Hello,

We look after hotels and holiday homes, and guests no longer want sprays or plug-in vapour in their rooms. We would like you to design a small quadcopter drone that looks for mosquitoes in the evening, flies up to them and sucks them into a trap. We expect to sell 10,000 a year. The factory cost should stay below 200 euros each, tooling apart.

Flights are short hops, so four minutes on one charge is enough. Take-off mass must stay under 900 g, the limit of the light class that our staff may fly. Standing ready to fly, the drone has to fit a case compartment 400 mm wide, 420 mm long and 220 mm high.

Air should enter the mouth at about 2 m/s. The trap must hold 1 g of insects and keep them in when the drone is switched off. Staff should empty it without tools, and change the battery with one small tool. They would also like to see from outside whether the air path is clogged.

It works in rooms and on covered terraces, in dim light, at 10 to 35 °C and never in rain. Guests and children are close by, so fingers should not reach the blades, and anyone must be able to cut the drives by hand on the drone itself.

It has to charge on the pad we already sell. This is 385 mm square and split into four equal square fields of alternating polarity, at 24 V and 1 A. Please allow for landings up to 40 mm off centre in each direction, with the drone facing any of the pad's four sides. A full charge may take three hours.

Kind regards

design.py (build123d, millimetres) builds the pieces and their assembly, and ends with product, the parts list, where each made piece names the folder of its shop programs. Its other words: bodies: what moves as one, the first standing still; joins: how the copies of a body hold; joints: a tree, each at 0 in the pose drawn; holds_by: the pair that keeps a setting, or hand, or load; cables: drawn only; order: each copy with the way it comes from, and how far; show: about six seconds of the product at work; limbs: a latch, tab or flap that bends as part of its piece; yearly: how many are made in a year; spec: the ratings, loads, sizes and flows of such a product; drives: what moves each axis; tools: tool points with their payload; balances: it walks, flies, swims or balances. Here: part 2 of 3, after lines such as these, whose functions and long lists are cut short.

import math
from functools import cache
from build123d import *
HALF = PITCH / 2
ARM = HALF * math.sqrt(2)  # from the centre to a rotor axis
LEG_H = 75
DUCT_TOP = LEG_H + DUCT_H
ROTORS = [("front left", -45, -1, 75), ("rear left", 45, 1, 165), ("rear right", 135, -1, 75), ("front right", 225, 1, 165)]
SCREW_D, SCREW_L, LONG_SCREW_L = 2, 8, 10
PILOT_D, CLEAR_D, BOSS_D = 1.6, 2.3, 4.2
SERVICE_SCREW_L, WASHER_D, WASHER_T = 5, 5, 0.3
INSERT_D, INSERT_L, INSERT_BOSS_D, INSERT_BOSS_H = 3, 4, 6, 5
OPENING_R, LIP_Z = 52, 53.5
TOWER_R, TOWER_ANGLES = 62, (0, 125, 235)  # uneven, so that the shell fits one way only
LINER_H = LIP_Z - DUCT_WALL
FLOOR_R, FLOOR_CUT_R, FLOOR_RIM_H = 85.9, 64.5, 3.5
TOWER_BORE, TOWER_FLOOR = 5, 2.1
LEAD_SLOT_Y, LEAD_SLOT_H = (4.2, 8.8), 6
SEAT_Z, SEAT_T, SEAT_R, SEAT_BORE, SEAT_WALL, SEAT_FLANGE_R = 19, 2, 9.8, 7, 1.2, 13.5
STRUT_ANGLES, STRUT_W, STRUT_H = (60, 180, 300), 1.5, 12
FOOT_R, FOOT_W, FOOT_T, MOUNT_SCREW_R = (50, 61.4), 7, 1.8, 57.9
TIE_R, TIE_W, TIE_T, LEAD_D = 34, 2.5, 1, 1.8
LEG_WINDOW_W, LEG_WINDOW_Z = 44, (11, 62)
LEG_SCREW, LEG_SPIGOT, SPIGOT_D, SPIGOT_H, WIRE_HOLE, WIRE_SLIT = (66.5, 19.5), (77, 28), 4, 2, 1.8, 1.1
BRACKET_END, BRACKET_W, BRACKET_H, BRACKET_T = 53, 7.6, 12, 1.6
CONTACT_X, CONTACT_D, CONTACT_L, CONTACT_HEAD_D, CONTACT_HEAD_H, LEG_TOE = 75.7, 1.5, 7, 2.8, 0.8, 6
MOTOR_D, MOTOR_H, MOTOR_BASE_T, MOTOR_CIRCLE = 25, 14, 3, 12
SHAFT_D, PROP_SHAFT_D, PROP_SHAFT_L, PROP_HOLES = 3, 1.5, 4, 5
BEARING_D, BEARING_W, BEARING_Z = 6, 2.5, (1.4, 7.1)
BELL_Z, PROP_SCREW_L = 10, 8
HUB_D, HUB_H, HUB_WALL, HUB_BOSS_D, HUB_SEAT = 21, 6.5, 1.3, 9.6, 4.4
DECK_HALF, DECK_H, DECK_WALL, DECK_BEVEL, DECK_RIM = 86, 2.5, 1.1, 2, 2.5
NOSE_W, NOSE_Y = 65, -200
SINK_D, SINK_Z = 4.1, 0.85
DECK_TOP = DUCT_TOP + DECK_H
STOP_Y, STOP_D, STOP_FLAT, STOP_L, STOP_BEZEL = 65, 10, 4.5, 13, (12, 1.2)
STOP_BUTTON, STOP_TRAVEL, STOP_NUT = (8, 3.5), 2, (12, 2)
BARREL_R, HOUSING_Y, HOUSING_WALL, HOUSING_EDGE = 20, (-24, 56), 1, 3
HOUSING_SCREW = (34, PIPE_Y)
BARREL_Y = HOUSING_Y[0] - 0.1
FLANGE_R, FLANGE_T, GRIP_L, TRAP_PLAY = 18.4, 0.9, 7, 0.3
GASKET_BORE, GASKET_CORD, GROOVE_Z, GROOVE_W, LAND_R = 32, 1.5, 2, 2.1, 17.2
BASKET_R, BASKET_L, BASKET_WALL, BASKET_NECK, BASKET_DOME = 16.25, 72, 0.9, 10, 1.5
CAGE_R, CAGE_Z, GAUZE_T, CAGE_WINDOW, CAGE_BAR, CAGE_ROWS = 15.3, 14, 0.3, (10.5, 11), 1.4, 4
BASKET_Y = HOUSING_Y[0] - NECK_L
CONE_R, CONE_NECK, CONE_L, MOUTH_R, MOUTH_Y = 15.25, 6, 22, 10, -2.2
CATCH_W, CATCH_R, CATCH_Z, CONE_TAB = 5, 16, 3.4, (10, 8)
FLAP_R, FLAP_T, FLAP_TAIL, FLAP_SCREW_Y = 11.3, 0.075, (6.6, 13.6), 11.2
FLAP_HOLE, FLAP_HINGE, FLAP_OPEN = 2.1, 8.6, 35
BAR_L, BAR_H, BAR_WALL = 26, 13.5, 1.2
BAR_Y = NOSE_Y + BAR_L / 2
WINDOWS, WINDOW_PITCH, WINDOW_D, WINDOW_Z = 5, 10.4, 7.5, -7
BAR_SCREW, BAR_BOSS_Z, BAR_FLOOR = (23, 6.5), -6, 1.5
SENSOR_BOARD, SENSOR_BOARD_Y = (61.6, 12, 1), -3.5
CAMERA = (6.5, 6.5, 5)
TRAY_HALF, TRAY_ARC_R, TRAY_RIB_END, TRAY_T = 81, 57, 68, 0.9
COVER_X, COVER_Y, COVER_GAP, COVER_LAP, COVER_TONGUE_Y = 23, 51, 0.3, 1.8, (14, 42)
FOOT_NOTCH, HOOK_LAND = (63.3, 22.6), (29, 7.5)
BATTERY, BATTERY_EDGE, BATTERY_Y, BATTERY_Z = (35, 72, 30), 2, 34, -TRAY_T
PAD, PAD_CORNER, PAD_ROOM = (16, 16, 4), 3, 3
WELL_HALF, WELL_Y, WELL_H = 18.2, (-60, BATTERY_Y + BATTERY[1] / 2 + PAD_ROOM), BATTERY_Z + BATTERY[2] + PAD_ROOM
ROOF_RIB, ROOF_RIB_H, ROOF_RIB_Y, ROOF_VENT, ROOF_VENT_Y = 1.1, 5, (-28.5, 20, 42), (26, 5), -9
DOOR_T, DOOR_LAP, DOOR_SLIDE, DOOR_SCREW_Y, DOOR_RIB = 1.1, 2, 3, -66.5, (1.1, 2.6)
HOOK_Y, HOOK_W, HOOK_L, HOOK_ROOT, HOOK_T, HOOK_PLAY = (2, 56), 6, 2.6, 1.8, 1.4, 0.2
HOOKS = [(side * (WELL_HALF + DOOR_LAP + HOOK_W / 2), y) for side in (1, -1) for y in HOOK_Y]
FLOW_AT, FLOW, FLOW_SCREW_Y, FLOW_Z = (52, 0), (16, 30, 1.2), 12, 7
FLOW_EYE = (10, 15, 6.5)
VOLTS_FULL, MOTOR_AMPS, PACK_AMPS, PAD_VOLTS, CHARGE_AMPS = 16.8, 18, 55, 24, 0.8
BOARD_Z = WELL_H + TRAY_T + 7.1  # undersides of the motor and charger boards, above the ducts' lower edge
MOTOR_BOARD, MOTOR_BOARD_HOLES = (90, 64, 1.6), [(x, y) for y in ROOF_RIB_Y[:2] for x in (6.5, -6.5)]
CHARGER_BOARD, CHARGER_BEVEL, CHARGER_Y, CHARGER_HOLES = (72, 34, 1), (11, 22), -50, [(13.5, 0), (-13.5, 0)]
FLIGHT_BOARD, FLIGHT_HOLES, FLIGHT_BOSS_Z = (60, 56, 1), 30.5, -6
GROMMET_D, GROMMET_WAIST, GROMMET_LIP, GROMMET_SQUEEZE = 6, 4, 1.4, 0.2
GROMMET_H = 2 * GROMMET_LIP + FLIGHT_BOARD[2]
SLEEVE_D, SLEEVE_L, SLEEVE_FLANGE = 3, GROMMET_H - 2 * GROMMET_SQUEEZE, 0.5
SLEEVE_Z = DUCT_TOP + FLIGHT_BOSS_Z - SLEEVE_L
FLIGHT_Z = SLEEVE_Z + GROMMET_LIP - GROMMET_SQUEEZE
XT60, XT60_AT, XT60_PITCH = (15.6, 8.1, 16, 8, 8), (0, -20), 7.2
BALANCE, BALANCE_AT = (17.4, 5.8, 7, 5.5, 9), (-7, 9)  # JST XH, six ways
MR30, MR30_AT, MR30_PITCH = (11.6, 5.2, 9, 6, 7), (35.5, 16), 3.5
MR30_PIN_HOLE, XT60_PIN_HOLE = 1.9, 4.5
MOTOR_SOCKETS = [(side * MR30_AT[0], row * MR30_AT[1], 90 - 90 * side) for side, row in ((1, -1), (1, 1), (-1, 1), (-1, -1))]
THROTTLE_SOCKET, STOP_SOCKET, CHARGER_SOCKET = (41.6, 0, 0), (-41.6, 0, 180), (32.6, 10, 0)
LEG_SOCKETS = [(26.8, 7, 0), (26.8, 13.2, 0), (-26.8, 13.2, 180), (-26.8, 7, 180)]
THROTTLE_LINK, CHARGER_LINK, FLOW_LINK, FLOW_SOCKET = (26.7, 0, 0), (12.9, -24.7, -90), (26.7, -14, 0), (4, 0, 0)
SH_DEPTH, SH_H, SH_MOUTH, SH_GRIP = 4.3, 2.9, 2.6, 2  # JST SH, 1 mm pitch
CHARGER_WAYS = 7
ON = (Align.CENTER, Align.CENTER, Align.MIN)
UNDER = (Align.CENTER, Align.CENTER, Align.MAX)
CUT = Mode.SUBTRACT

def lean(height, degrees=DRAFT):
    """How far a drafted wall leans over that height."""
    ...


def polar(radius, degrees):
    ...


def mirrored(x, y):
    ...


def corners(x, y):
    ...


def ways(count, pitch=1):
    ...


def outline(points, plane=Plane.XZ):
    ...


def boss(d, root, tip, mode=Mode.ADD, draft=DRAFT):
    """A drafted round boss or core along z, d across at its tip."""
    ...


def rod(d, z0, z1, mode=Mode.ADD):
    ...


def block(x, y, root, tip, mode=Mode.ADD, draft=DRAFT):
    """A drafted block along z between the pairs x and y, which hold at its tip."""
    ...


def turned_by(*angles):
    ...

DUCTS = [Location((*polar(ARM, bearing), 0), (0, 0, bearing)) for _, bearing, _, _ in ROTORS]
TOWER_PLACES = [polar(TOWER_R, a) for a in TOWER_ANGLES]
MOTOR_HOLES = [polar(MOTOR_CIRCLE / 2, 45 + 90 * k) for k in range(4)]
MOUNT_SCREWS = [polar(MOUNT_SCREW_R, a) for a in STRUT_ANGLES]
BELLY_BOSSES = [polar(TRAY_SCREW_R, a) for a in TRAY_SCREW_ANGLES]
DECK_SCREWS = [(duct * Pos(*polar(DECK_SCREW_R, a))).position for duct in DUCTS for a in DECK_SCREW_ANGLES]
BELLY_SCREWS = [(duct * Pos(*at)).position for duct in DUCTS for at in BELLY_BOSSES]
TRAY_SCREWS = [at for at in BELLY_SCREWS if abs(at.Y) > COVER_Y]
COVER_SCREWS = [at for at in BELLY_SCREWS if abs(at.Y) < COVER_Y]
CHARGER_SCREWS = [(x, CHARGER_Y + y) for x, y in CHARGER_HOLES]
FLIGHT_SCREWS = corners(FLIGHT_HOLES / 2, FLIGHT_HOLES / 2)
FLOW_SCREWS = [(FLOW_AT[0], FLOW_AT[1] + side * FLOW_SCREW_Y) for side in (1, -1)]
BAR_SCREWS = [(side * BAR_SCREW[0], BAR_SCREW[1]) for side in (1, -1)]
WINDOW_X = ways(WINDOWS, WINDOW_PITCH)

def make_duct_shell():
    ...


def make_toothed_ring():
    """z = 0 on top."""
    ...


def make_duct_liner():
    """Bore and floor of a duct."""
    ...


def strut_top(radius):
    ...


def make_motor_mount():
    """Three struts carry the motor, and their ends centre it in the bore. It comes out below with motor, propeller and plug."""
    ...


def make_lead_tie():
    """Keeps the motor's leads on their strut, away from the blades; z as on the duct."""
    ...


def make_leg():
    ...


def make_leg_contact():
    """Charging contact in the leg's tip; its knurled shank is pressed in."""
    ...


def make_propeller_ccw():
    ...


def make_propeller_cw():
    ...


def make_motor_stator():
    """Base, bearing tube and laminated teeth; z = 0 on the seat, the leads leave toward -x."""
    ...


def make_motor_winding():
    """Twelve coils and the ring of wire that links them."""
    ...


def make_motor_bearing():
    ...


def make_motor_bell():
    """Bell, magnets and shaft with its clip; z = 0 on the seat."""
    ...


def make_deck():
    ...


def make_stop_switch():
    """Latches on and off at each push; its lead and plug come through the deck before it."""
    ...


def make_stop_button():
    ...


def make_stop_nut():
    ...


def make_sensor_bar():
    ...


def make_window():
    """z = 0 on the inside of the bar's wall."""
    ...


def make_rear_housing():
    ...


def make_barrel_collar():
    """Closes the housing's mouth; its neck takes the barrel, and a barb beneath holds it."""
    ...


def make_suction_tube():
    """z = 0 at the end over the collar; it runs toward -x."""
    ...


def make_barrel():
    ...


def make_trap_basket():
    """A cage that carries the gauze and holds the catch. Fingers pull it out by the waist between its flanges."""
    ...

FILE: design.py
def make_trap_gauze():
    """A length of tubular mesh, welded on the cage at both ends."""
    with BuildPart() as gauze:
        rod(2 * (CAGE_R + GAUZE_T), CAGE_Z, BASKET_L - 1)
        rod(2 * CAGE_R, CAGE_Z, BASKET_L - 1, CUT)
    return gauze.part


def funnel(less):
    """The cone's body, less a wall. Its mouth lies low, under the flap's screw."""
    rings = ((-FLANGE_T, 0, CONE_R + 0.15), (CONE_NECK, 0, CONE_R), (CONE_L, MOUTH_Y, MOUTH_R + BASKET_WALL))
    with BuildPart() as body:
        for z, y, r in rings:
            with BuildSketch(Plane.XY.offset(z)), Locations((0, y)):
                Circle(r - less)
        loft(ruled=True)
    return body.part


def make_trap_cone():
    """Leads all the air, and the insects with it, through the flap. It snaps into the basket, and a tab pulls it out with about 17 N."""
    outside, inside, half, back = funnel(0), funnel(BASKET_WALL), FLAP_TAIL[0] / 2 + 0.15, FLAP_SCREW_Y + 2.2
    with BuildPart() as barbs:
        revolve(outline([(CONE_R - 0.2, CATCH_Z - 1.3), (CATCH_R, CATCH_Z), (CATCH_R, CATCH_Z + 0.4), (CONE_R - 0.2, CATCH_Z + 2.4)]), Axis.Z)
        Box(2 * FLANGE_R, CATCH_W, 2 * CONE_NECK, mode=Mode.INTERSECT)
    with BuildPart() as cone:
        rod(2 * FLANGE_R, 0, -FLANGE_T)
        # The mould forms the barbs through two notches in the flange
        Box(2 * FLANGE_R + 2, CATCH_W + 1, 4 * FLANGE_T, mode=CUT)
        add([outside, barbs.part])
        # A hollow pad for the flap's tail, level with the seat; two ribs keep it straight
        block((-half - BASKET_WALL, half + BASKET_WALL), (MOUTH_R + MOUTH_Y + 0.3, back), CONE_NECK + 1, CONE_L)
        for side in (1, -1):
            block((side * half, side * (half + BASKET_WALL)), (FLAP_SCREW_Y - 1.4, back), CONE_L, CONE_L + 0.8, draft=0)
        add(inside, mode=CUT)
        block((-half, half), (MOUTH_R + MOUTH_Y + BASKET_WALL, back - BASKET_WALL), CONE_NECK, CONE_L - BASKET_WALL, CUT)
        with Locations((0, FLAP_SCREW_Y)):
            boss(BOSS_D - 0.3, CONE_L, CONE_L - SCREW_L - 1.4, draft=1)
            rod(PILOT_D, CONE_L - SCREW_L - 0.6, CONE_L, CUT)
        block((-CONE_TAB[0] / 2, CONE_TAB[0] / 2), (-CONE_R - 1.1, -CONE_R - 0.1), -FLANGE_T, -FLANGE_T - CONE_TAB[1])
    return cone.part


def make_trap_flap():
    """Film that the suction bends open, and that springs back onto the cone's mouth when the rotors stop."""
    width, end = FLAP_TAIL
    with BuildPart() as flap:
        with BuildSketch():
            with Locations((0, MOUTH_Y)):
                Circle(FLAP_R)
            RectangleRounded(width, end, 1, align=(Align.CENTER, Align.MIN))
            with Locations((0, FLAP_SCREW_Y)):
                Circle(FLAP_HOLE / 2, mode=CUT)
        extrude(amount=FLAP_T)
    return flap.part


def make_trap_gasket():
    """Seals the basket in the collar's bore, and keeps it there while the barrel is off."""
    with BuildPart() as ring:
        Torus((GASKET_BORE + GASKET_CORD) / 2, GASKET_CORD / 2)
    return ring.part


# ---------------------------------------------------------------- Centre bay

def belly_plate():
    """Tray and covers together: a square less the ducts' exits and the feet of the motor mounts."""
    with BuildSketch() as plate:
        Rectangle(2 * TRAY_HALF, 2 * TRAY_HALF)
        with Locations(*corners(HALF, HALF)):
            Circle(TRAY_ARC_R, mode=CUT)
        fillet(vertices(), 3)
        with Locations(*DUCTS):
            RectangleRounded(2 * FOOT_NOTCH[0], FOOT_NOTCH[1], 1, mode=CUT)
        with Locations(*BELLY_SCREWS):
            Circle(CLEAR_D / 2 + 0.15, mode=CUT)
    return plate.sketch


def side_opening(gap):
    """The opening beside the well toward +x, less a gap all round."""
    x, y, (land, half) = COVER_X + gap, COVER_Y - gap, HOOK_LAND
    edge = [(TRAY_HALF + 1, y), (x, y), (x, half + gap), (land + gap, half + gap)]
    return outline([*edge, *[(a, -b) for a, b in edge[::-1]]], Plane.XY)


def make_belly_tray():
    t, (front, rear), plate, opening = TRAY_T, WELL_Y, belly_plate(), side_opening(0)
    roof = WELL_H + t
    with BuildPart() as tray:
        with BuildSketch():
            add(plate)
            with turned_by(0, 180):
                add(opening, mode=CUT)
            # Slots for the door's hooks
            length = DOOR_SLIDE + HOOK_ROOT + 0.6
            with Locations(*[(x, y + 0.3 - length / 2) for x, y in HOOKS]):
                Rectangle(HOOK_W + 0.6, length, mode=CUT)
        extrude(amount=-t)
        # Curved ribs locate it between the liners' floors, and two cross ribs carry the well out to its screws
        with BuildSketch():
            with Locations(*corners(HALF, HALF)):
                Circle(FLOOR_CUT_R + 0.3 + t)
                Circle(FLOOR_CUT_R + 0.3, mode=CUT)
            Rectangle(2 * TRAY_RIB_END, 2 * TRAY_RIB_END, mode=Mode.INTERSECT)
            Rectangle(2 * TRAY_HALF, -2 * front, mode=CUT)
        extrude(amount=2.5)
        for y in (front - t / 2, t / 2 - front):
            block((-HOOK_LAND[0] + 1, HOOK_LAND[0] - 1), (y - 0.4, y + 0.4), 0, 9)
        # The battery well, open below; the plugs lie in its front end
        block((-WELL_HALF - t, WELL_HALF + t), (front - t, rear + t), 0, roof)
        block((-WELL_HALF, WELL_HALF), (front, rear), -t, WELL_H, CUT)
        # Two ramped ribs stop the battery, and a pad behind it takes up packs of 71 to 74
        stop = BATTERY_Y - BATTERY[1] / 2
        for side in (1, -1):
            loft([outline([(side * x, stop - back), (side * (WELL_HALF + 0.5), stop - back), (side * (WELL_HALF + 0.5), stop - back - thick), (side * x, stop - back - thick)],
                          Plane.XY.offset(z))
                  for z, x, back, thick in ((WELL_H, WELL_HALF - 3.5, 0, 1.4), (10, WELL_HALF - 3.2, 0.2, 0.95), (3, WELL_HALF - 0.2, 0.35, 0.7))], ruled=True)
        with BuildSketch(Plane.XY.offset(WELL_H)):
            with Locations(XT60_AT):
                RectangleRounded(XT60[0] + 2, XT60[1] + 2, 1)
            with Locations((0, CHARGER_Y + BALANCE_AT[1])):
                RectangleRounded(2 * WELL_HALF - 3, BALANCE[1] + 3, 1)
            # Cooling air rises from the door's vents onto the motor board
            with Locations((0, ROOF_VENT_Y)):
                RectangleRounded(*ROOF_VENT, 1)
        extrude(amount=t, mode=CUT)
        # Ribs across the roof take the pull on the battery's plug and the push of its pad
        for y in ROOF_RIB_Y:
            block((-WELL_HALF - t / 2, WELL_HALF + t / 2), (y - ROOF_RIB / 2, y + ROOF_RIB / 2), roof, roof + ROOF_RIB_H)
        # Bosses for the boards and the door
        with Locations(*MOTOR_BOARD_HOLES, *CHARGER_SCREWS):
            boss(BOSS_D + 0.4, roof, BOARD_Z)
            rod(PILOT_D, roof - 0.2, BOARD_Z, CUT)
        with Locations((0, DOOR_SCREW_Y)):
            boss(INSERT_BOSS_D, 0, INSERT_BOSS_H - t)
            rod(INSERT_D, -t, INSERT_BOSS_H, CUT)
    return tray.part


def make_side_cover():
    """Shuts the opening through which the leads are plugged in. On one side its window takes the flow sensor, on the other cooling air."""
    t, edge, plate, opening = TRAY_T, COVER_X + COVER_GAP, belly_plate(), side_opening(COVER_GAP)
    with BuildPart() as cover:
        with BuildSketch():
            add(plate)
            add(opening, mode=Mode.INTERSECT)
            with Locations(FLOW_AT):
                RectangleRounded(FLOW_EYE[0] + 1, FLOW_EYE[1] + 1, 1, mode=CUT)
        extrude(amount=-t)
        # Two tongues lie on the tray's edge
        tongue = [(edge, 0), (edge + 1.2, 0), (edge + 1.2, t + 0.1), (COVER_X - COVER_LAP, t + 0.1), (COVER_X - COVER_LAP, 0.4), (COVER_X - COVER_LAP + 0.5, 0.1), (edge, 0.1)]
        for side in (1, -1):
            extrude(outline(tongue, Plane.XZ.offset(side * sum(COVER_TONGUE_Y) / 2)), (COVER_TONGUE_Y[1] - COVER_TONGUE_Y[0]) / 2, both=True)
        # Two ribs stiffen it
        for _, y in mirrored(0, FLOW_SCREW_Y):
            block((edge + 1, TRAY_RIB_END), (y - t / 2, y + t / 2), 0, 2.5)
        with Locations(*FLOW_SCREWS):
            boss(BOSS_D, 0, FLOW_Z)
            rod(PILOT_D, -t, FLOW_Z, CUT)
    return cover.part


def make_battery_door():
    """The battery lies flat on it, and four hooks beside the battery carry it; it slides aft into them, and a screw locks it. z as on the tray."""
    (front, rear), top, (thick, high) = WELL_Y, -TRAY_T, DOOR_RIB
    half, end = WELL_HALF + DOOR_LAP, rear + DOOR_LAP
    with BuildPart() as door:
        with BuildSketch(Plane.XY.offset(top)):
            with Locations((0, (DOOR_SCREW_Y - 4 + end) / 2)):
                RectangleRounded(2 * half, end - DOOR_SCREW_Y + 4, 3)
            with Locations((0, DOOR_SCREW_Y)):
                Circle(CLEAR_D / 2, mode=CUT)
            with Locations(*[(x, y - HOOK_W / 2) for x, y in HOOKS]):
                Rectangle(HOOK_W, HOOK_W)
            # Cooling air comes in ahead of the battery
            with Locations((0, front / 2)):
                with GridLocations(0, 6, 1, 7):
                    SlotOverall(22, 2.5, mode=CUT)
        extrude(amount=-DOOR_T)
        # Two ribs in the well's front end centre it
        with BuildSketch(Plane.XY.offset(top)):
            with Locations(*[(side * (WELL_HALF - 0.6), front / 2) for side in (1, -1)]):
                Rectangle(1, -front - 4 * DOOR_SLIDE)
        extrude(amount=2)
        # Outside, pairs of ribs carry the battery from hook to hook, and give the thumb a grip
        for y in HOOK_Y:
            for at in (y - thick, y - HOOK_W + thick):
                block((0.5 - half - HOOK_W, half + HOOK_W - 0.5), (at - thick / 2, at + thick / 2), top - DOOR_T, top - DOOR_T - high, draft=2)
        low, crown = HOOK_PLAY, HOOK_PLAY + HOOK_T
        for x, y in HOOKS:
            hook = [(y - HOOK_ROOT, top), (y, top), (y, low), (y + HOOK_L - 0.6, low), (y + HOOK_L, low + 0.3), (y + HOOK_L, crown), (y - HOOK_ROOT, crown)]
            extrude(outline(hook, Plane.YZ.offset(x)), HOOK_W / 2, both=True)
    return door.part


def make_battery():
    with BuildPart() as battery:
        Box(*BATTERY, align=ON)
        fillet(battery.edges().filter_by(Axis.Y), BATTERY_EDGE)
    return battery.part


def make_battery_pad():
    with BuildPart() as pad:
        with BuildSketch():
            RectangleRounded(PAD[0], PAD[1], PAD_CORNER)
        extrude(amount=PAD[2])
    return pad.part


def board_rim(size, bevel=None):
    """A board's corners, anticlockwise; a bevel cuts off the two front ones."""
    x, y = size[0] / 2, size[1] / 2
    if not bevel:
        return corners(x, y)
    return [(x, y), (-x, y), (-x, bevel[1] - y), (bevel[0] - x, -y), (x - bevel[0], -y), (x, bevel[1] - y)]


def bare_board(size, holes, hole_d=CLEAR_D, corner=3, bevel=None):
    with BuildPart() as board:
        with BuildSketch():
            Polygon(*board_rim(size, bevel), align=None)
            fillet(vertices(), corner)
            for place in holes:
                with Locations(place):
                    Circle(hole_d / 2, mode=CUT)
        extrude(amount=size[2])
    return board.part


def make_motor_board():
    blank = bare_board(MOTOR_BOARD, MOTOR_BOARD_HOLES)
    with BuildPart() as board:
        add(blank)
        # Holes for the pins of the power sockets
        with Locations(XT60_AT), GridLocations(XT60_PITCH, 0, 2, 1):
            rod(XT60_PIN_HOLE, 0, MOTOR_BOARD[2], CUT)
        with Locations(*corners(*MR30_AT)), GridLocations(0, MR30_PITCH, 1, 3):
            rod(MR30_PIN_HOLE, 0, MOTOR_BOARD[2], CUT)
    return board.part


def make_charger_board():
    """Its bevels pass between the floors of the front ducts."""
    return bare_board(CHARGER_BOARD, CHARGER_HOLES, bevel=CHARGER_BEVEL)


def make_flight_board():
    return bare_board(FLIGHT_BOARD, FLIGHT_SCREWS, GROMMET_WAIST)


def make_sensor_board():
    return bare_board(SENSOR_BOARD, [], corner=1)


def make_grommet():
    with BuildPart() as grommet:
        rod(GROMMET_D, 0, GROMMET_LIP)
        rod(GROMMET_WAIST, 0, GROMMET_H)
        rod(GROMMET_D, GROMMET_H - GROMMET_LIP, GROMMET_H)
        rod(SLEEVE_D, 0, GROMMET_H, CUT)
    return grommet.part


def make_grommet_sleeve():
    """The screw tightens on it, so that the grommet's squeeze is set; its flange is wider than the board's hole."""
    with BuildPart() as sleeve:
        rod(SLEEVE_D, 0, SLEEVE_L)
        rod(GROMMET_D, -SLEEVE_FLANGE, 0)
        rod(SCREW_D + 0.2, -SLEEVE_FLANGE, SLEEVE_L, CUT)
    return sleeve.part


def make_insert():
    with BuildPart() as insert:
        rod(INSERT_D, 0, -INSERT_L)
        rod(SCREW_D, 0, -INSERT_L, CUT)
    return insert.part


def make_camera():
    with BuildPart() as camera:
        Box(CAMERA[0], CAMERA[1], CAMERA[2] / 2, align=ON)
        rod(CAMERA[0] - 1, 0, CAMERA[2])
    return camera.part


def make_flow_sensor():
    with BuildPart() as sensor:
        Box(*FLOW, align=ON)
        Box(*FLOW_EYE, align=UNDER)
        with Locations((0, 3.5), (0, -3.5)):
            rod(4.5, -FLOW_EYE[2], -FLOW_EYE[2] - 0.8)
        with Locations(*mirrored(0, FLOW_SCREW_Y)):
            rod(CLEAR_D, 0, FLOW[2], CUT)
    return sensor.part


# ---------------------------------------------------------------- Plugs and sockets

def keyed(width, thickness, z):
    """The outline of a plug: two cut corners let it in one way only."""
    x, y, c = width / 2, thickness / 2, thickness / 4
    return outline([(-x, -y), (x - c, -y), (x, c - y), (x, y - c), (x - c, y), (-x, y)], Plane.XY.offset(z))


def socket(width, thickness, length, depth, grip):
    with BuildPart() as body:
        extrude(keyed(width, thickness, 0), length)
        extrude(keyed(width - 1.6, thickness - 1.6, length - depth), depth, mode=CUT)
    return body.part


def plug(width, thickness, length, depth, grip):
    """z = 0 at the socket's foot."""
    with BuildPart() as body:
        extrude(keyed(width - 1.58, thickness - 1.58, length - depth), depth)
        extrude(keyed(width, thickness, length), grip)
    return body.part


def signal_plug(ways):
    """A JST SH socket with its plug in it; the mouth is toward +x."""
    with BuildPart() as body:
        with Locations((SH_MOUTH - SH_DEPTH / 2, 0)):
            Box(SH_DEPTH, ways + 2, SH_H, align=ON)
        with Locations((SH_MOUTH + SH_GRIP / 2, 0, SH_H / 2)):
            Box(SH_GRIP, ways + 1, SH_H - 0.6)
    return body.part


def upright_plug(ways):
    """The same with its mouth toward +z."""
    with BuildPart() as body:
        Box(SH_H, ways + 2, SH_DEPTH, align=ON)
        Box(SH_H - 0.6, ways + 1, SH_DEPTH + SH_GRIP, align=ON)
    return body.part


# ---------------------------------------------------------------- Screws

def tapping_screw(length):
    with BuildPart() as screw:
        revolve(outline([(0, -length), (0.2, -length), (SCREW_D / 2, 1.6 - length), (SCREW_D / 2, 0), (1.9, 0), (1.9, 0.96), (1.3, 1.66), (0, 1.66)]), Axis.Z)
        with BuildSketch(Plane.XY.offset(0.7)):
            Rectangle(2, 0.5)
            Rectangle(0.5, 2)
        extrude(amount=1, mode=CUT)
    return screw.part


def service_screw():
    """A socket cap screw with its captive washer; z = 0 under the washer."""
    bare = cap_screw(SERVICE_SCREW_L)
    with BuildPart() as screw:
        with Locations((0, 0, WASHER_T)):
            add(bare)
        rod(WASHER_D, 0, WASHER_T)
    return screw.part


def cap_screw(length):
    with BuildPart() as screw:
        revolve(outline([(0, -length), (0.75, -length), (SCREW_D / 2, 0.24 - length), (SCREW_D / 2, 0), (1.9, 0), (1.9, 1.8), (1.75, 2), (0, 2)]), Axis.Z)
        with BuildSketch(Plane.XY.offset(0.9)):
            RegularPolygon(0.75, 6, major_radius=False)
        extrude(amount=1.1, mode=CUT)
    return screw.part


UP = Rot(180, 0, 0)  # a screw driven from below
AFT = Rot(-90, 0, 0)
FORWARD = Rot(90, 0, 0)
FLOORS = [duct * Pos(0, 0, LEG_H) for duct in DUCTS]
SEATS = [floor * Pos(0, 0, SEAT_Z) for floor in FLOORS]
BELLS = [Location((*polar(ARM, bearing), LEG_H + SEAT_Z), (0, 0, angle)) for _, bearing, _, angle in ROTORS]
BARREL_Z = DECK_TOP + BARREL_R
WINDOW_PLACES = [Pos(x, NOSE_Y + BAR_WALL + lean(-WINDOW_Z), DUCT_TOP + WINDOW_Z) * FORWARD for x in WINDOW_X]
SENSOR_Z = DUCT_TOP + BAR_WALL - BAR_H + SENSOR_BOARD[1] / 2
SENSOR_PLACE = Pos(0, BAR_Y + SENSOR_BOARD_Y, SENSOR_Z) * FORWARD
CAMERA_PLACES = [(WINDOW_X[k], DUCT_TOP + WINDOW_Z - SENSOR_Z) for k in (0, -1)]

MOTOR_BOARD_PLACE, CHARGER_PLACE = Pos(0, 0, LEG_H + BOARD_Z), Pos(0, CHARGER_Y, LEG_H + BOARD_Z)
FLIGHT_PLACE = Pos(0, 0, FLIGHT_Z)


def on_board(place, size, at):
    return place * Location((at[0], at[1], size[2]), (0, 0, at[2]))


def under_board(place, at):
    return place * Location((at[0], at[1], 0), (0, 0, at[2])) * UP


# An XT60's bevelled end is its minus pole: it points to -x, over the board's ground pin
BATTERY_SOCKET = under_board(MOTOR_BOARD_PLACE, (*XT60_AT, 180))
BALANCE_SOCKET = CHARGER_PLACE * Pos(*BALANCE_AT) * UP
MR30_PLACES = [under_board(MOTOR_BOARD_PLACE, at) * Rot(0, 0, 90) for at in MOTOR_SOCKETS]
THROTTLE_PLACE, STOP_PLACE = under_board(MOTOR_BOARD_PLACE, THROTTLE_SOCKET), under_board(MOTOR_BOARD_PLACE, STOP_SOCKET)
CHARGER_SOCKET_PLACE, LEG_PLACES = under_board(CHARGER_PLACE, CHARGER_SOCKET), [under_board(CHARGER_PLACE, at) for at in LEG_SOCKETS]
THROTTLE_LINK_PLACE, CHARGER_LINK_PLACE = on_board(FLIGHT_PLACE, FLIGHT_BOARD, THROTTLE_LINK), on_board(FLIGHT_PLACE, FLIGHT_BOARD, CHARGER_LINK)
FLOW_PLACE, SWITCH_PLACE = Pos(*FLOW_AT, LEG_H + FLOW_Z), Pos(0, STOP_Y, DECK_TOP)
FLOW_LINK_PLACES = [on_board(FLIGHT_PLACE, FLIGHT_BOARD, FLOW_LINK), on_board(FLOW_PLACE, FLOW, FLOW_SOCKET)]
# The trap's +y is up
BASKET_PLACE = Pos(0, BASKET_Y, BARREL_Z) * AFT * Rot(0, 0, 180)
CONE_PLACE = BASKET_PLACE * Pos(0, 0, -GRIP_L)
FLAP_PLACE = CONE_PLACE * Pos(0, 0, CONE_L)
BATTERY_PLACE = Pos(0, BATTERY_Y, LEG_H + BATTERY_Z)
PAD_PLACES = [BATTERY_PLACE * Pos(0, 0, BATTERY[2]), BATTERY_PLACE * Pos(0, BATTERY[1] / 2, BATTERY[2] / 2) * AFT]
LEG_SCREW_Z = -BRACKET_T - lean(LEG_SCREW[0] - BRACKET_END, 0.52)

if __name__ == "__main__":
    shell, ring, liner, leg, contact = make_duct_shell(), make_toothed_ring(), make_duct_liner(), make_leg(), make_leg_contact()
    mount, stator, winding, bearing, bell = make_motor_mount(), make_motor_stator(), make_motor_winding(), make_motor_bearing(), make_motor_bell()
    clockwise, anticlockwise, tube, window = make_propeller_cw(), make_propeller_ccw(), make_suction_tube(), make_window()
    screw, long_screw, grommet, camera = tapping_screw(SCREW_L), tapping_screw(LONG_SCREW_L), make_grommet(), make_camera()
    washer_screw, prop_screw, insert, cover, pad = service_screw(), cap_screw(PROP_SCREW_L), make_insert(), make_side_cover(), make_battery_pad()
    motor_socket, motor_plug, tie, sleeve = socket(*MR30), plug(*MR30), make_lead_tie(), make_grommet_sleeve()
    four_way, two_way = signal_plug(4), upright_plug(2)
    assembly = Compound(children=[
        Pos(0, 0, DUCT_TOP) * make_deck(),  # Deck-1
        *[floor * shell for floor in FLOORS],  # Duct shell
        *[floor * Pos(0, 0, LIP_Z) * ring for floor in FLOORS],  # Toothed ring
        *[floor * liner for floor in FLOORS],  # Duct liner
        *[floor * Pos(*at) * UP * insert for floor in FLOORS for at in MOUNT_SCREWS + BELLY_BOSSES],  # Liner insert
        *[duct * leg for duct in DUCTS],  # Leg
        *[duct * Pos(CONTACT_X, 0, 0) * contact for duct in DUCTS],  # Leg contact
        *[floor * mount for floor in FLOORS],  # Motor mount
        *[seat * stator for seat in SEATS],  # Motor stator
        *[seat * winding for seat in SEATS],  # Motor winding
        *[seat * Pos(0, 0, z) * bearing for seat in SEATS for z in BEARING_Z],  # Motor bearing
        *[place * bell for place in BELLS],  # Motor bell
        *[floor * Pos(-TIE_R, 0, 0) * tie for floor in FLOORS],  # Lead tie
        *[place * Pos(0, 0, MOTOR_H) * clockwise for place in BELLS[0::2]],  # Propeller CW
        *[place * Pos(0, 0, MOTOR_H) * anticlockwise for place in BELLS[1::2]],  # Propeller CCW
        SWITCH_PLACE * make_stop_switch(),  # Stop switch-1
        SWITCH_PLACE * make_stop_button(),  # Stop button-1
        SWITCH_PLACE * Pos(0, 0, -DECK_WALL) * make_stop_nut(),  # Stop switch nut-1
        Pos(0, 0, DECK_TOP) * make_rear_housing(),  # Rear housing-1
        Pos(0, 0, DECK_TOP) * make_barrel_collar(),  # Barrel collar-1
        *[duct * Pos(0, 0, DUCT_TOP) * tube for duct in DUCTS],  # Suction tube
        Pos(0, BARREL_Y, BARREL_Z) * make_barrel(),  # Barrel-1
        BASKET_PLACE * Pos(0, 0, GROOVE_Z + GROOVE_W / 2) * make_trap_gasket(),  # Trap gasket-1
        BASKET_PLACE * make_trap_basket(),  # Trap basket-1
        BASKET_PLACE * make_trap_gauze(),  # Trap mesh-1
        CONE_PLACE * make_trap_cone(),  # Trap cone-1
        FLAP_PLACE * make_trap_flap(),  # Trap flap-1
        Pos(0, BAR_Y, DUCT_TOP) * make_sensor_bar(),  # Sensor bar-1
        *[place * window for place in WINDOW_PLACES[:2] + WINDOW_PLACES[3:]],  # Dark window
        WINDOW_PLACES[2] * window,  # Red window-1
        SENSOR_PLACE * make_sensor_board(),  # Sensor board-1
        *[SENSOR_PLACE * Pos(*at, SENSOR_BOARD[2]) * camera for at in CAMERA_PLACES],  # Camera
        FLIGHT_PLACE * make_flight_board(),  # Flight board-1
        *[Pos(*at, FLIGHT_Z - GROMMET_LIP) * grommet for at in FLIGHT_SCREWS],  # Grommet
        *[Pos(*at, SLEEVE_Z) * sleeve for at in FLIGHT_SCREWS],  # Grommet sleeve
        Pos(0, 0, LEG_H) * make_belly_tray(),  # Belly tray-1
        *[Pos(0, 0, LEG_H) * Rot(0, 0, angle) * cover for angle in (0, 180)],  # Side cover
        Pos(0, DOOR_SCREW_Y, LEG_H - TRAY_T) * UP * insert,  # Door insert-1
        MOTOR_BOARD_PLACE * make_motor_board(),  # Motor board-1
        CHARGER_PLACE * make_charger_board(),  # Charger board-1
        FLOW_PLACE * make_flow_sensor(),  # Flow sensor-1
        *[place * pad for place in PAD_PLACES],  # Battery pad
        BATTERY_PLACE * make_battery(),  # Battery-1
        Pos(0, 0, LEG_H) * make_battery_door(),  # Battery door-1
        BATTERY_SOCKET * socket(*XT60),  # Battery socket-1
        BATTERY_SOCKET * plug(*XT60),  # Battery plug-1
        BALANCE_SOCKET * socket(*BALANCE),  # Balance socket-1
        BALANCE_SOCKET * plug(*BALANCE),  # Balance plug-1
        *[place * motor_socket for place in MR30_PLACES],  # Motor socket
        *[place * motor_plug for place in MR30_PLACES],  # Motor plug
        THROTTLE_LINK_PLACE * signal_plug(8),  # Throttle plug-1
        THROTTLE_PLACE * upright_plug(8),  # Upright throttle plug-1
        CHARGER_LINK_PLACE * signal_plug(CHARGER_WAYS),  # Charger plug-1
        CHARGER_SOCKET_PLACE * upright_plug(CHARGER_WAYS),  # Upright charger plug-1
        *[place * four_way for place in FLOW_LINK_PLACES],  # Flow plug
        *[place * two_way for place in LEG_PLACES],  # Leg plug
        STOP_PLACE * upright_plug(3),  # Stop plug-1
        *[seat * Pos(*at, -SEAT_T) * UP * washer_screw for seat in SEATS for at in MOTOR_HOLES],  # Motor screw with thread lock
        *[floor * Pos(*at, -FOOT_T) * UP * washer_screw for floor in FLOORS for at in MOUNT_SCREWS],  # Mount screw with thread lock
        *[place * Pos(side * PROP_HOLES / 2, 0, MOTOR_H + HUB_SEAT) * prop_screw for place in BELLS for side in (1, -1)],  # Propeller screw with thread lock
        *[floor * Pos(*at, LEG_SCREW_Z) * UP * screw for floor in FLOORS for at in mirrored(*LEG_SCREW)],  # Leg screw
        *[floor * Pos(*at, LINER_H - TOWER_FLOOR) * UP * screw for floor in FLOORS for at in TOWER_PLACES],  # Liner screw
        *[Pos(at.X, at.Y, DUCT_TOP + SINK_Z) * screw for at in DECK_SCREWS],  # Deck screw
        *[Pos(*at, DUCT_TOP) * UP * screw for at in corners(*HOUSING_SCREW)],  # Housing screw
        FLAP_PLACE * Pos(0, FLAP_SCREW_Y, FLAP_T) * screw,  # Flap screw-1

        *[Pos(x, BAR_Y + y, DUCT_TOP + BAR_BOSS_Z - BAR_FLOOR) * UP * screw for x, y in BAR_SCREWS],  # Bar screw
        *[Pos(*at, SLEEVE_Z - SLEEVE_FLANGE) * UP * long_screw for at in FLIGHT_SCREWS],  # Flight board screw
        *[MOTOR_BOARD_PLACE * Pos(*at, MOTOR_BOARD[2]) * screw for at in MOTOR_BOARD_HOLES],  # Motor board screw
        *[CHARGER_PLACE * Pos(*at, CHARGER_BOARD[2]) * screw for at in CHARGER_HOLES],  # Charger screw
        *[Pos(*at, LEG_H + FLOW_Z + FLOW[2]) * screw for at in FLOW_SCREWS],  # Flow sensor screw
        *[Pos(at.X, at.Y, LEG_H - TRAY_T) * UP * washer_screw for at in TRAY_SCREWS],  # Tray screw with thread lock
        *[Pos(at.X, at.Y, LEG_H - TRAY_T) * UP * washer_screw for at in COVER_SCREWS],  # Cover screw with thread lock
        Pos(0, DOOR_SCREW_Y, LEG_H - TRAY_T - DOOR_T) * UP * washer_screw,  # Door screw with thread lock-1
    ])


# ---------------------------------------------------------------- Cables

def swung(vector, come, go):
    """The vector, carried round a bend from the direction come to go."""
    return vector.rotate(Axis((0, 0, 0), come.cross(go)), come.get_angle(go))


def bundle(d, colour, offsets, points, pins=()):
    """Wires side by side along a line of corners, bent to a little over three diameters.
    offsets: where each lies at the start. With pins, the last run fans out to them."""
    points, offsets = [Vector(*p) for p in points], [Vector(*o) for o in offsets]
    radius = max(3.3 * d, 1.5) + max(o.length for o in offsets)
    runs = [(b - a).normalized() for a, b in zip(points, points[1:])]
    wires = []
    for aside in offsets:
        stops = [(points[0] + aside, runs[0])]
        for corner, come, go in zip(points[1:], runs, runs[1:]):
            reach = radius * math.tan(math.radians(come.get_angle(go)) / 2)
            stops.append((corner - come * reach + aside, come))
            aside = swung(aside, come, go)
            stops.append((corner + go * reach + aside, go))
        wires.append(stops + [(points[-1] + aside, runs[-1])])
    for stops, pin in zip(sorted(wires, key=lambda stops: stops[-1][0].Y), sorted(pins, key=lambda pin: pin.Y)):
        stops[-1] = (pin, runs[-1])
    return [{"d": d, "finish": f"{colour} rubber", "through": [["frame", [round(v, 2) for v in p], [round(v, 3) for v in way]] for p, way in stops]} for stops in wires]


def cable(d, colour, *points):
    return bundle(d, colour, [(0, 0, 0)], points)[0]


def spot(place, x, y=0, z=0):
    return (place * Pos(x, y, z)).position


def mouth(place):
    """Where the wires leave a side-entry plug."""
    return spot(place, SH_MOUTH + SH_GRIP, 0, SH_H / 2)


def tail(place, way=0):
    """Where a wire leaves an upright plug."""
    return spot(place, 0, way, SH_DEPTH + SH_GRIP)


def motor_leads(floor, plug_place):
    """Three silicone leads of 20 AWG: along the top of a strut, through the liner's slot, and up to their plug."""
    slot, low, lift, end = sum(LEAD_SLOT_Y) / 2, 3.4, 1.55, spot(plug_place, 0, 0, MR30[2] + MR30[4])
    on_strut = [(-9, 0, SEAT_Z + lift), (-12, 0, SEAT_Z + lift), (-TIE_R - 3.5, 0, strut_top(TIE_R + 3.5) + lift), (-43, slot - 1, strut_top(43) + lift)]
    points = [spot(floor, *at) for at in (*on_strut, (-48.5, slot, low), (-FLOOR_CUT_R, slot, low))]
    three = [spot(floor, 0, *polar(0.59 * LEAD_D, angle)) - floor.position for angle in (90, 210, 330)]
    pins = [spot(plug_place, way, 0, MR30[2] + MR30[4]) for way in ways(3, MR30_PITCH)]
    return bundle(LEAD_D, "black", three, [*points, (end.X, end.Y, LEG_H + low), end], pins)


def leg_wire(duct, plug_place):
    """Up one arm of the leg, round the hollow duct, and to the charger."""
    x, y = math.copysign(1, duct.position.X), math.copysign(1, duct.position.Y)
    side, (out, along), low, high, end = -x * y, LEG_SPIGOT, LEG_H + 7, LEG_H + 16 + 0.6 * y, tail(plug_place, 0.5)
    arm = [(CONTACT_X - 0.3, CONTACT_D / 2, 6.9), (CONTACT_X - 0.3, 2.7, 7.4), (out - 0.4, along - 2.6, LEG_WINDOW_Z[1]), (out, along, LEG_H - 6), (out, along, low)]
    ring = [(*polar(76, angle), z) for angle, z in ((45, low), (80, low), (115, low), (150, high))]
    return cable(0.9, "grey", *[spot(duct, a, side * b, z) for a, b, z in arm + ring], (x * 57, -22, high), (end.X, end.Y, high), end)


def battery_leads():
    """Long enough to plug in with the battery outside; they are stowed in the well's front end."""
    front, floor, bow, leads = BATTERY_Y - BATTERY[1] / 2, LEG_H + BATTERY_Z, WELL_Y[0] + 4, []
    for colour, side, z in (("red", 1, floor + 1.8), ("black", -1, floor + 5.4)):
        end = spot(BATTERY_SOCKET, -side * XT60_PITCH / 2, 0, XT60[2] + XT60[4])
        leads.append(cable(3.4, colour, (-side * 13.2, front, z), (-side * 13.2, bow, z), (side * 14.4, bow, z), (end.X, end.Y, z), end))
    for way in ways(6, 2.5):
        end, x, high, low = spot(BALANCE_SOCKET, way, 0, BALANCE[2] + BALANCE[4]), way / 2 - 10.8, floor + 26, floor + 12
        leads.append(cable(1.2, "white", (x, front, high), (x, front - 6, high), (x, front - 6, low), (x, end.Y + 14, low), (end.X, end.Y, low), end))
    return leads


def links():
    """They hang from the deck into the side openings, and are plugged in there once the tray is screwed on."""
    def ribbon(count, d, across, *points):
        return bundle(d, "white", [Vector(*across) * way for way in ways(count)], points)

    along_x, along_y, sag, beside = (1, 0, 0), (0, 1, 0), LEG_H + 20, MOTOR_BOARD[0] / 2 + 8
    a, b = mouth(THROTTLE_LINK_PLACE), tail(THROTTLE_PLACE)
    wires = ribbon(8, 0.8, along_y, a, (beside + 2, a.Y, a.Z), (beside + 2, b.Y, sag), (b.X, b.Y, sag), b)
    a, b = mouth(CHARGER_LINK_PLACE), tail(CHARGER_SOCKET_PLACE)
    wires += ribbon(CHARGER_WAYS, 0.6, along_x, a, (a.X, b.Y, a.Z), (a.X + 10, b.Y, a.Z), (a.X + 18, b.Y, a.Z - 7), (b.X + 10, b.Y, a.Z - 7), (b.X + 10, b.Y, sag + 1), (b.X, b.Y, sag + 1), b)
    # A fold in the flow sensor's lead lets its cover hang 40 below the opening
    a, b = map(mouth, FLOW_LINK_PLACES)
    fold = [(66, a.Y, a.Z), (66, a.Y, a.Z - 9), (beside + 2, a.Y, a.Z - 9), (beside + 2, a.Y, a.Z - 18), (70, a.Y, a.Z - 18), (70, a.Y, a.Z - 26)]
    wires += ribbon(4, 0.8, along_y, a, *fold, (70, b.Y, b.Z + 7), (70, b.Y, b.Z), b)
    a, b, level = spot(SWITCH_PLACE, 0, 0, -STOP_L), tail(STOP_PLACE), LEG_H + BOARD_Z
    way = [a, (a.X, a.Y, level), (-32, 52, level), (-beside, 28, level), (-beside, b.Y, level), (-beside, b.Y, sag), (b.X, b.Y, sag), b]
    wires += bundle(0.8, "red", [(0, 0.45, 0), (0, -0.45, 0)], way, [tail(STOP_PLACE, side) for side in (1, -1)])
    # A fold in the flat cable lets the sensor bar hang 15 below the deck
    y, z, socket_z, edge = BAR_Y + SENSOR_BOARD_Y + 1, DUCT_TOP + 0.45, FLIGHT_Z + FLIGHT_BOARD[2] + 1, -FLIGHT_BOARD[1] / 2
    for x in ways(16, 0.5):
        fold = [(x, y, z - 1), (x, y + 5, z - 1), (x, y + 5, z - 11), (x, y + 10, z - 11), (x, y + 10, z)]
        wires.append(cable(0.3, "white", (x, y, SENSOR_Z + 3), *fold, (x, edge - 24, z), (x, edge - 6, socket_z), (x, edge + 2, socket_z)))
    return wires


# ---------------------------------------------------------------- The product

def copies(name, count, group=0):
    return [f"{name}-{group * count + n + 1}" for n in range(count)]


def put(names, way=None, travel=12, **more):
    return {"put": [names] if isinstance(names, str) else names, **({"from": way, "travel": travel} if way else {}), **more}


def outward(k):
    return [*polar(1, ROTORS[k][1]), 0]


ABOVE, BELOW, AHEAD, BEHIND = [0, 0, 1], [0, 0, -1], [0, -1, 0], [0, 1, 0]
PROPELLERS = [f"Propeller {'CCW' if sense > 0 else 'CW'}-{k // 2 + 1}" for k, (_, _, sense, _) in enumerate(ROTORS)]
ALL_WINDOWS = copies("Dark window", 4) + ["Red window-1"]
FOUR = range(len(ROTORS))
INSERTS = len(MOUNT_SCREWS + BELLY_BOSSES)
COVER_SLIDE = COVER_LAP + COVER_GAP


def duct_steps(k):
    n = k + 1
    return [{"group": f"leg {n}", "steps": [put(f"Leg-{n}"), put(f"Leg contact-{n}", BELOW)]},
            {"group": f"drive {n}", "steps": [
                put(f"Motor mount-{n}"), put([f"Motor stator-{n}", f"Motor winding-{n}", *copies("Motor bearing", 2, k), f"Motor bell-{n}"], ABOVE),
                put(copies("Motor screw with thread lock", len(MOTOR_HOLES), k), BELOW, 25), put(f"Lead tie-{n}", in_place="tied"),
                put(PROPELLERS[k], ABOVE), put(copies("Propeller screw with thread lock", 2, k), ABOVE)]},
            {"group": f"duct {n}", "steps": [
                put(f"Duct liner-{n}"), put(copies("Liner insert", INSERTS, k), BELOW), put(f"@leg {n}", BELOW), put(copies("Leg screw", 2, k), BELOW, 25),
                put(f"Toothed ring-{n}", ABOVE), put(f"Duct shell-{n}", ABOVE, 65), put(copies("Liner screw", len(TOWER_ANGLES), k), BELOW, 65),
                put(f"@drive {n}", BELOW, 45), put(copies("Mount screw with thread lock", len(STRUT_ANGLES), k), BELOW)]}]


GREY, BLACK = "#cdd2d6 plastic", "#1e1f22 plastic"
MOTOR = f"brushless outrunner motor 2004, 3000 KV, 14.8 V, 10 A lasting, {MOTOR_AMPS} A 290 W peak, sensorless"
STOP = f"latching push-button switch {STOP_D} mm, 30 V 0.1 A, with lead"
SCREW = {"bought": f"TAPPING {SCREW_D}x{SCREW_L}", "finish": "blackened steel"}


def made(folder, material, finish=GREY, **more):
    return {"folder": folder, "material": material, "finish": finish, **more}


def bought(name, material, finish, grams, **more):
    return {"bought": name, "material": material, "finish": finish, "grams": grams, **more}


def thread(male, d, pitch, z0, z1, at=(0, 0)):
    return {"male": male, "d": d, "pitch": pitch, "from": [*at, z0], "to": [*at, z1]}


def tapped(places, z0, z1):
    return [thread(False, SCREW_D, 0.4, z0, z1, at) for at in places]


SERVICE_SCREW = bought(f"socket cap screw M2 x {SERVICE_SCREW_L} with captive washer", "steel", "blackened steel", 0.26,
                       threads=[thread(True, SCREW_D, 0.4, 0, WASHER_T - SERVICE_SCREW_L)])

product = {
    "name": "Anti-mosquito quadcopter drone",
    "yearly": 10000,
    "pieces": {
        "Deck": made("deck", "PA6-GF30"),
        "Duct shell": made("duct_shell", "PP"),
        "Toothed ring": made("toothed_ring", "PP", "#b4b8bc plastic"),
        "Duct liner": made("duct_liner", "PP", BLACK),
        "Motor mount": made("motor_mount", "PA6-GF30", BLACK),
        "Leg": made("leg", "PC"),
        "Leg contact": made("leg_contact", "brass C260", "nickel"),
        "Propeller CW": made("propeller_cw", "PA6-GF30", "#6e7073 plastic"),
        "Propeller CCW": made("propeller_ccw", "PA6-GF30", "#6e7073 plastic"),
        "Rear housing": made("rear_housing", "PC", "clear"),
        "Barrel collar": made("barrel_collar", "PC-ABS"),
        "Suction tube": made("suction_tube", "PC", "clear"),
        "Barrel": made("barrel", "PC", "clear"),
        "Trap basket": made("trap_basket", "PP", "#3a3c40 plastic"),
        "Trap cone": made("trap_cone", "PP", "#3a3c40 plastic"),
        "Trap flap": made("trap_flap", "PET", "clear", flexible=True),
        "Sensor bar": made("sensor_bar", "PC-ABS"),
        "Dark window": made("window", "acrylic", "#101216 plastic"),
        "Red window": made("window", "acrylic", "#8c1018 plastic"),
        "Belly tray": made("belly_tray", "PP"),
        "Side cover": made("side_cover", "PP"),
        "Battery door": made("battery_door", "PP"),
        "Battery pad": made("battery_pad", "foam", "black foam"),
        "Motor board": made("motor_board", "FR4", "green"),
        "Flight board": made("flight_board", "FR4", "green"),
        "Charger board": made("charger_board", "FR4", "green"),
        "Sensor board": made("sensor_board", "FR4", "black"),
        "Motor stator": bought(MOTOR, "steel", "blackened steel", 5.2, threads=tapped(MOTOR_HOLES, 0, MOTOR_BASE_T)),
        "Motor winding": bought(MOTOR, "copper", "copper", 3.4),
        "Motor bearing": bought(MOTOR, "steel", "steel", 0.3),
        "Motor bell": bought(MOTOR, "aluminium", "dark grey paint", 7.2, threads=tapped([(PROP_HOLES / 2, 0), (-PROP_HOLES / 2, 0)], MOTOR_H, BELL_Z)),
        "Battery": bought("lithium polymer battery 4S 14.8 V 1.3 Ah 75C, with thermistor", "plastic", "#2b3f73 plastic", 143),
        "Stop switch": bought(STOP, "plastic", BLACK, 1.6, threads=[thread(True, STOP_D, 0.75, 0, -8)]),
        "Stop button": bought(STOP, "plastic", "#c0281e plastic", 0.3),
        "Stop switch nut": bought(f"panel nut M{STOP_D} x 0.75", "brass", "nickel", 0.7, threads=[thread(False, STOP_D, 0.75, 0, -STOP_NUT[1])]),
        "Camera": bought("camera module HM01B0, near infrared, 3.3 V", "plastic", BLACK, 0.3),
        "Flow sensor": bought("optical flow and laser height sensor module, UART, 3.3 V 0.15 W", "plastic", BLACK, 2),
        "Trap mesh": bought(f"tubular filter mesh {2 * CAGE_R:g} mm, PP, openings of 0.5", "PP", "#d8d8d0 plastic", 0.5),
        "Trap gasket": {"bought": f"ORING {GASKET_BORE}x{GASKET_CORD}", "material": "silicone", "finish": "white rubber"},
        "Grommet": bought("damping grommet, 3 mm bore, for a 4 mm hole", "silicone", "#7a4fb0 rubber", 0.1),
        "Grommet sleeve": bought(f"flanged spacer sleeve {SLEEVE_D} x 2.2 x {SLEEVE_L:g}", "brass", "brass", 0.2),
        "Lead tie": bought(f"cable tie {TIE_W} mm", "PA6", BLACK, 0.15),
        **{f"{name} insert": {"bought": f"INSERT M2x{INSERT_L}"} for name in ("Liner", "Door")},
        "Battery socket": bought("XT60 board socket, 60 A", "PA6", "yellow plastic", 3.3),
        "Battery plug": bought("XT60 plug on the battery's lead, 60 A", "PA6", "yellow plastic", 3.4),
        "Balance socket": bought("JST XH socket, 6 ways, 3 A", "PA6", "white plastic", 0.5),
        "Balance plug": bought("JST XH plug with grip, on the battery's balance lead, 6 ways", "PA6", "white plastic", 0.6),
        "Motor socket": bought("MR30PB board socket, 3 ways, 30 A peak", "PA6", "yellow plastic", 1),
        "Motor plug": bought("MR30 plug on the motor's leads, 3 ways, 30 A peak", "PA6", "yellow plastic", 1),
        "Throttle plug": bought("JST SH socket with plug, 8 ways, 1 A", "PA6", "white plastic", 0.25),
        "Upright throttle plug": bought("JST SH upright socket with plug, 8 ways, 1 A", "PA6", "white plastic", 0.25),
        "Charger plug": bought(f"JST SH socket with plug, {CHARGER_WAYS} ways, 1 A", "PA6", "white plastic", 0.22),
        "Upright charger plug": bought(f"JST SH upright socket with plug, {CHARGER_WAYS} ways, 1 A", "PA6", "white plastic", 0.22),
        "Flow plug": bought("JST SH socket with plug, 4 ways, 1 A", "PA6", "white plastic", 0.15),
        "Stop plug": bought("JST SH upright socket with plug, 3 ways, 1 A", "PA6", "white plastic", 0.12),
        "Leg plug": bought("JST SH upright socket with plug, 2 ways, 1 A", "PA6", "white plastic", 0.1),
        "Propeller screw with thread lock": {"bought": f"ISO4762 M2x{PROP_SCREW_L}", "finish": "blackened steel"},
        **{f"{name} screw with thread lock": SERVICE_SCREW for name in ("Motor", "Mount", "Tray", "Cover", "Door")},
        "Flight board screw": {**SCREW, "bought": f"TAPPING {SCREW_D}x{LONG_SCREW_L}"},
        **{f"{name} screw": SCREW for name in ("Leg", "Liner", "Deck", "Housing", "Flap", "Bar", "Motor board", "Charger", "Flow sensor")},
    },
    "bodies": {"frame": ["Deck-1"], "stop button": ["Stop button-1"],
               **{f"{ROTORS[k][0]} rotor": [f"Motor bell-{k + 1}", PROPELLERS[k], *copies("Propeller screw with thread lock", 2, k)] for k in FOUR}},
    "joins": [
        *[[f"Leg contact-{k + 1}", f"Leg-{k + 1}", "press"] for k in FOUR],  # knurled
        *[[f"Suction tube-{k + 1}", "Rear housing-1", "glue"] for k in FOUR],
        ["Barrel collar-1", "Rear housing-1", "glue"],
        ["Barrel-1", "Barrel collar-1", "snap"],
        ["Trap cone-1", "Trap basket-1", "snap"],
        ["Trap mesh-1", "Trap basket-1", "weld"],
        *[[name, "Sensor bar-1", "glue"] for name in ALL_WINDOWS],
        *[[f"Lead tie-{k + 1}", f"Motor mount-{k + 1}", "tie"] for k in FOUR],
        # Inserts are knurled, and pressed in hot
        *[[name, f"Duct liner-{k + 1}", "press"] for k in FOUR for name in copies("Liner insert", INSERTS, k)],
        ["Door insert-1", "Belly tray-1", "press"],
        *[[name, "Battery-1", "glue"] for name in copies("Battery pad", 2)],  # self-adhesive
        *[[name, "Sensor board-1", "solder"] for name in copies("Camera", 2)],
        *[[name, "Motor board-1", "solder"] for name in ("Battery socket-1", "Upright throttle plug-1", "Stop plug-1", *copies("Motor socket", 4))],
        *[[name, "Charger board-1", "solder"] for name in ("Balance socket-1", "Upright charger plug-1", *copies("Leg plug", 4))],
        *[[name, "Flight board-1", "solder"] for name in ("Throttle plug-1", "Charger plug-1", "Flow plug-1")],
        ["Flow plug-2", "Flow sensor-1", "solder"],
        *[[f"Motor plug-{k + 1}", f"Motor socket-{k + 1}", "press"] for k in FOUR],
        ["Battery plug-1", "Battery socket-1", "press"],
        ["Balance plug-1", "Balance socket-1", "press"],
    ],
    "joints": [*[{"name": f"{name} rotor", "type": "hinge", "on": "frame", "moves": f"{name} rotor", "at": list(SEATS[k].position), "axis": ABOVE}
                 for k, (name, *_) in enumerate(ROTORS)],
               {"name": "stop button", "type": "slide", "on": "frame", "moves": "stop button", "at": list(SWITCH_PLACE.position), "axis": BELOW,
                "range": [0, STOP_TRAVEL], "holds_by": ["Stop switch-1", "Stop button-1"]}],
    "limbs": [{"name": "trap flap", "of": "Trap flap-1", "box": [[-FLAP_R - 1, MOUTH_Y - FLAP_R - 1, -1], [FLAP_R + 1, FLAP_HINGE, 1]],
               "at": list(spot(FLAP_PLACE, 0, FLAP_HINGE, FLAP_T)), "axis": [1, 0, 0], "range": [0, FLAP_OPEN]}],
    # Direct drive, 3.2 mN m an ampere. With the inlet's loss counted, hovering at 800 g takes 21,500 rpm and 22 mN m, 73 % of the lasting rating.
    # At 31,000 rpm a rotor takes 46 mN m and gives 4.1 N: twice the craft's weight in all.
    "drives": [{"joint": f"{ROTORS[k][0]} rotor", "by": [f"Motor stator-{k + 1}", f"Motor bell-{k + 1}"], "rated": 0.03, "peak": 0.054, "speed": 186000} for k in FOUR],
    "tools": [{"on": "Barrel-1", "at": [0, NOSE_Y, BARREL_Z - BARREL_R + 0.8], "payload_kg": 0.001}],
    "balances": True,
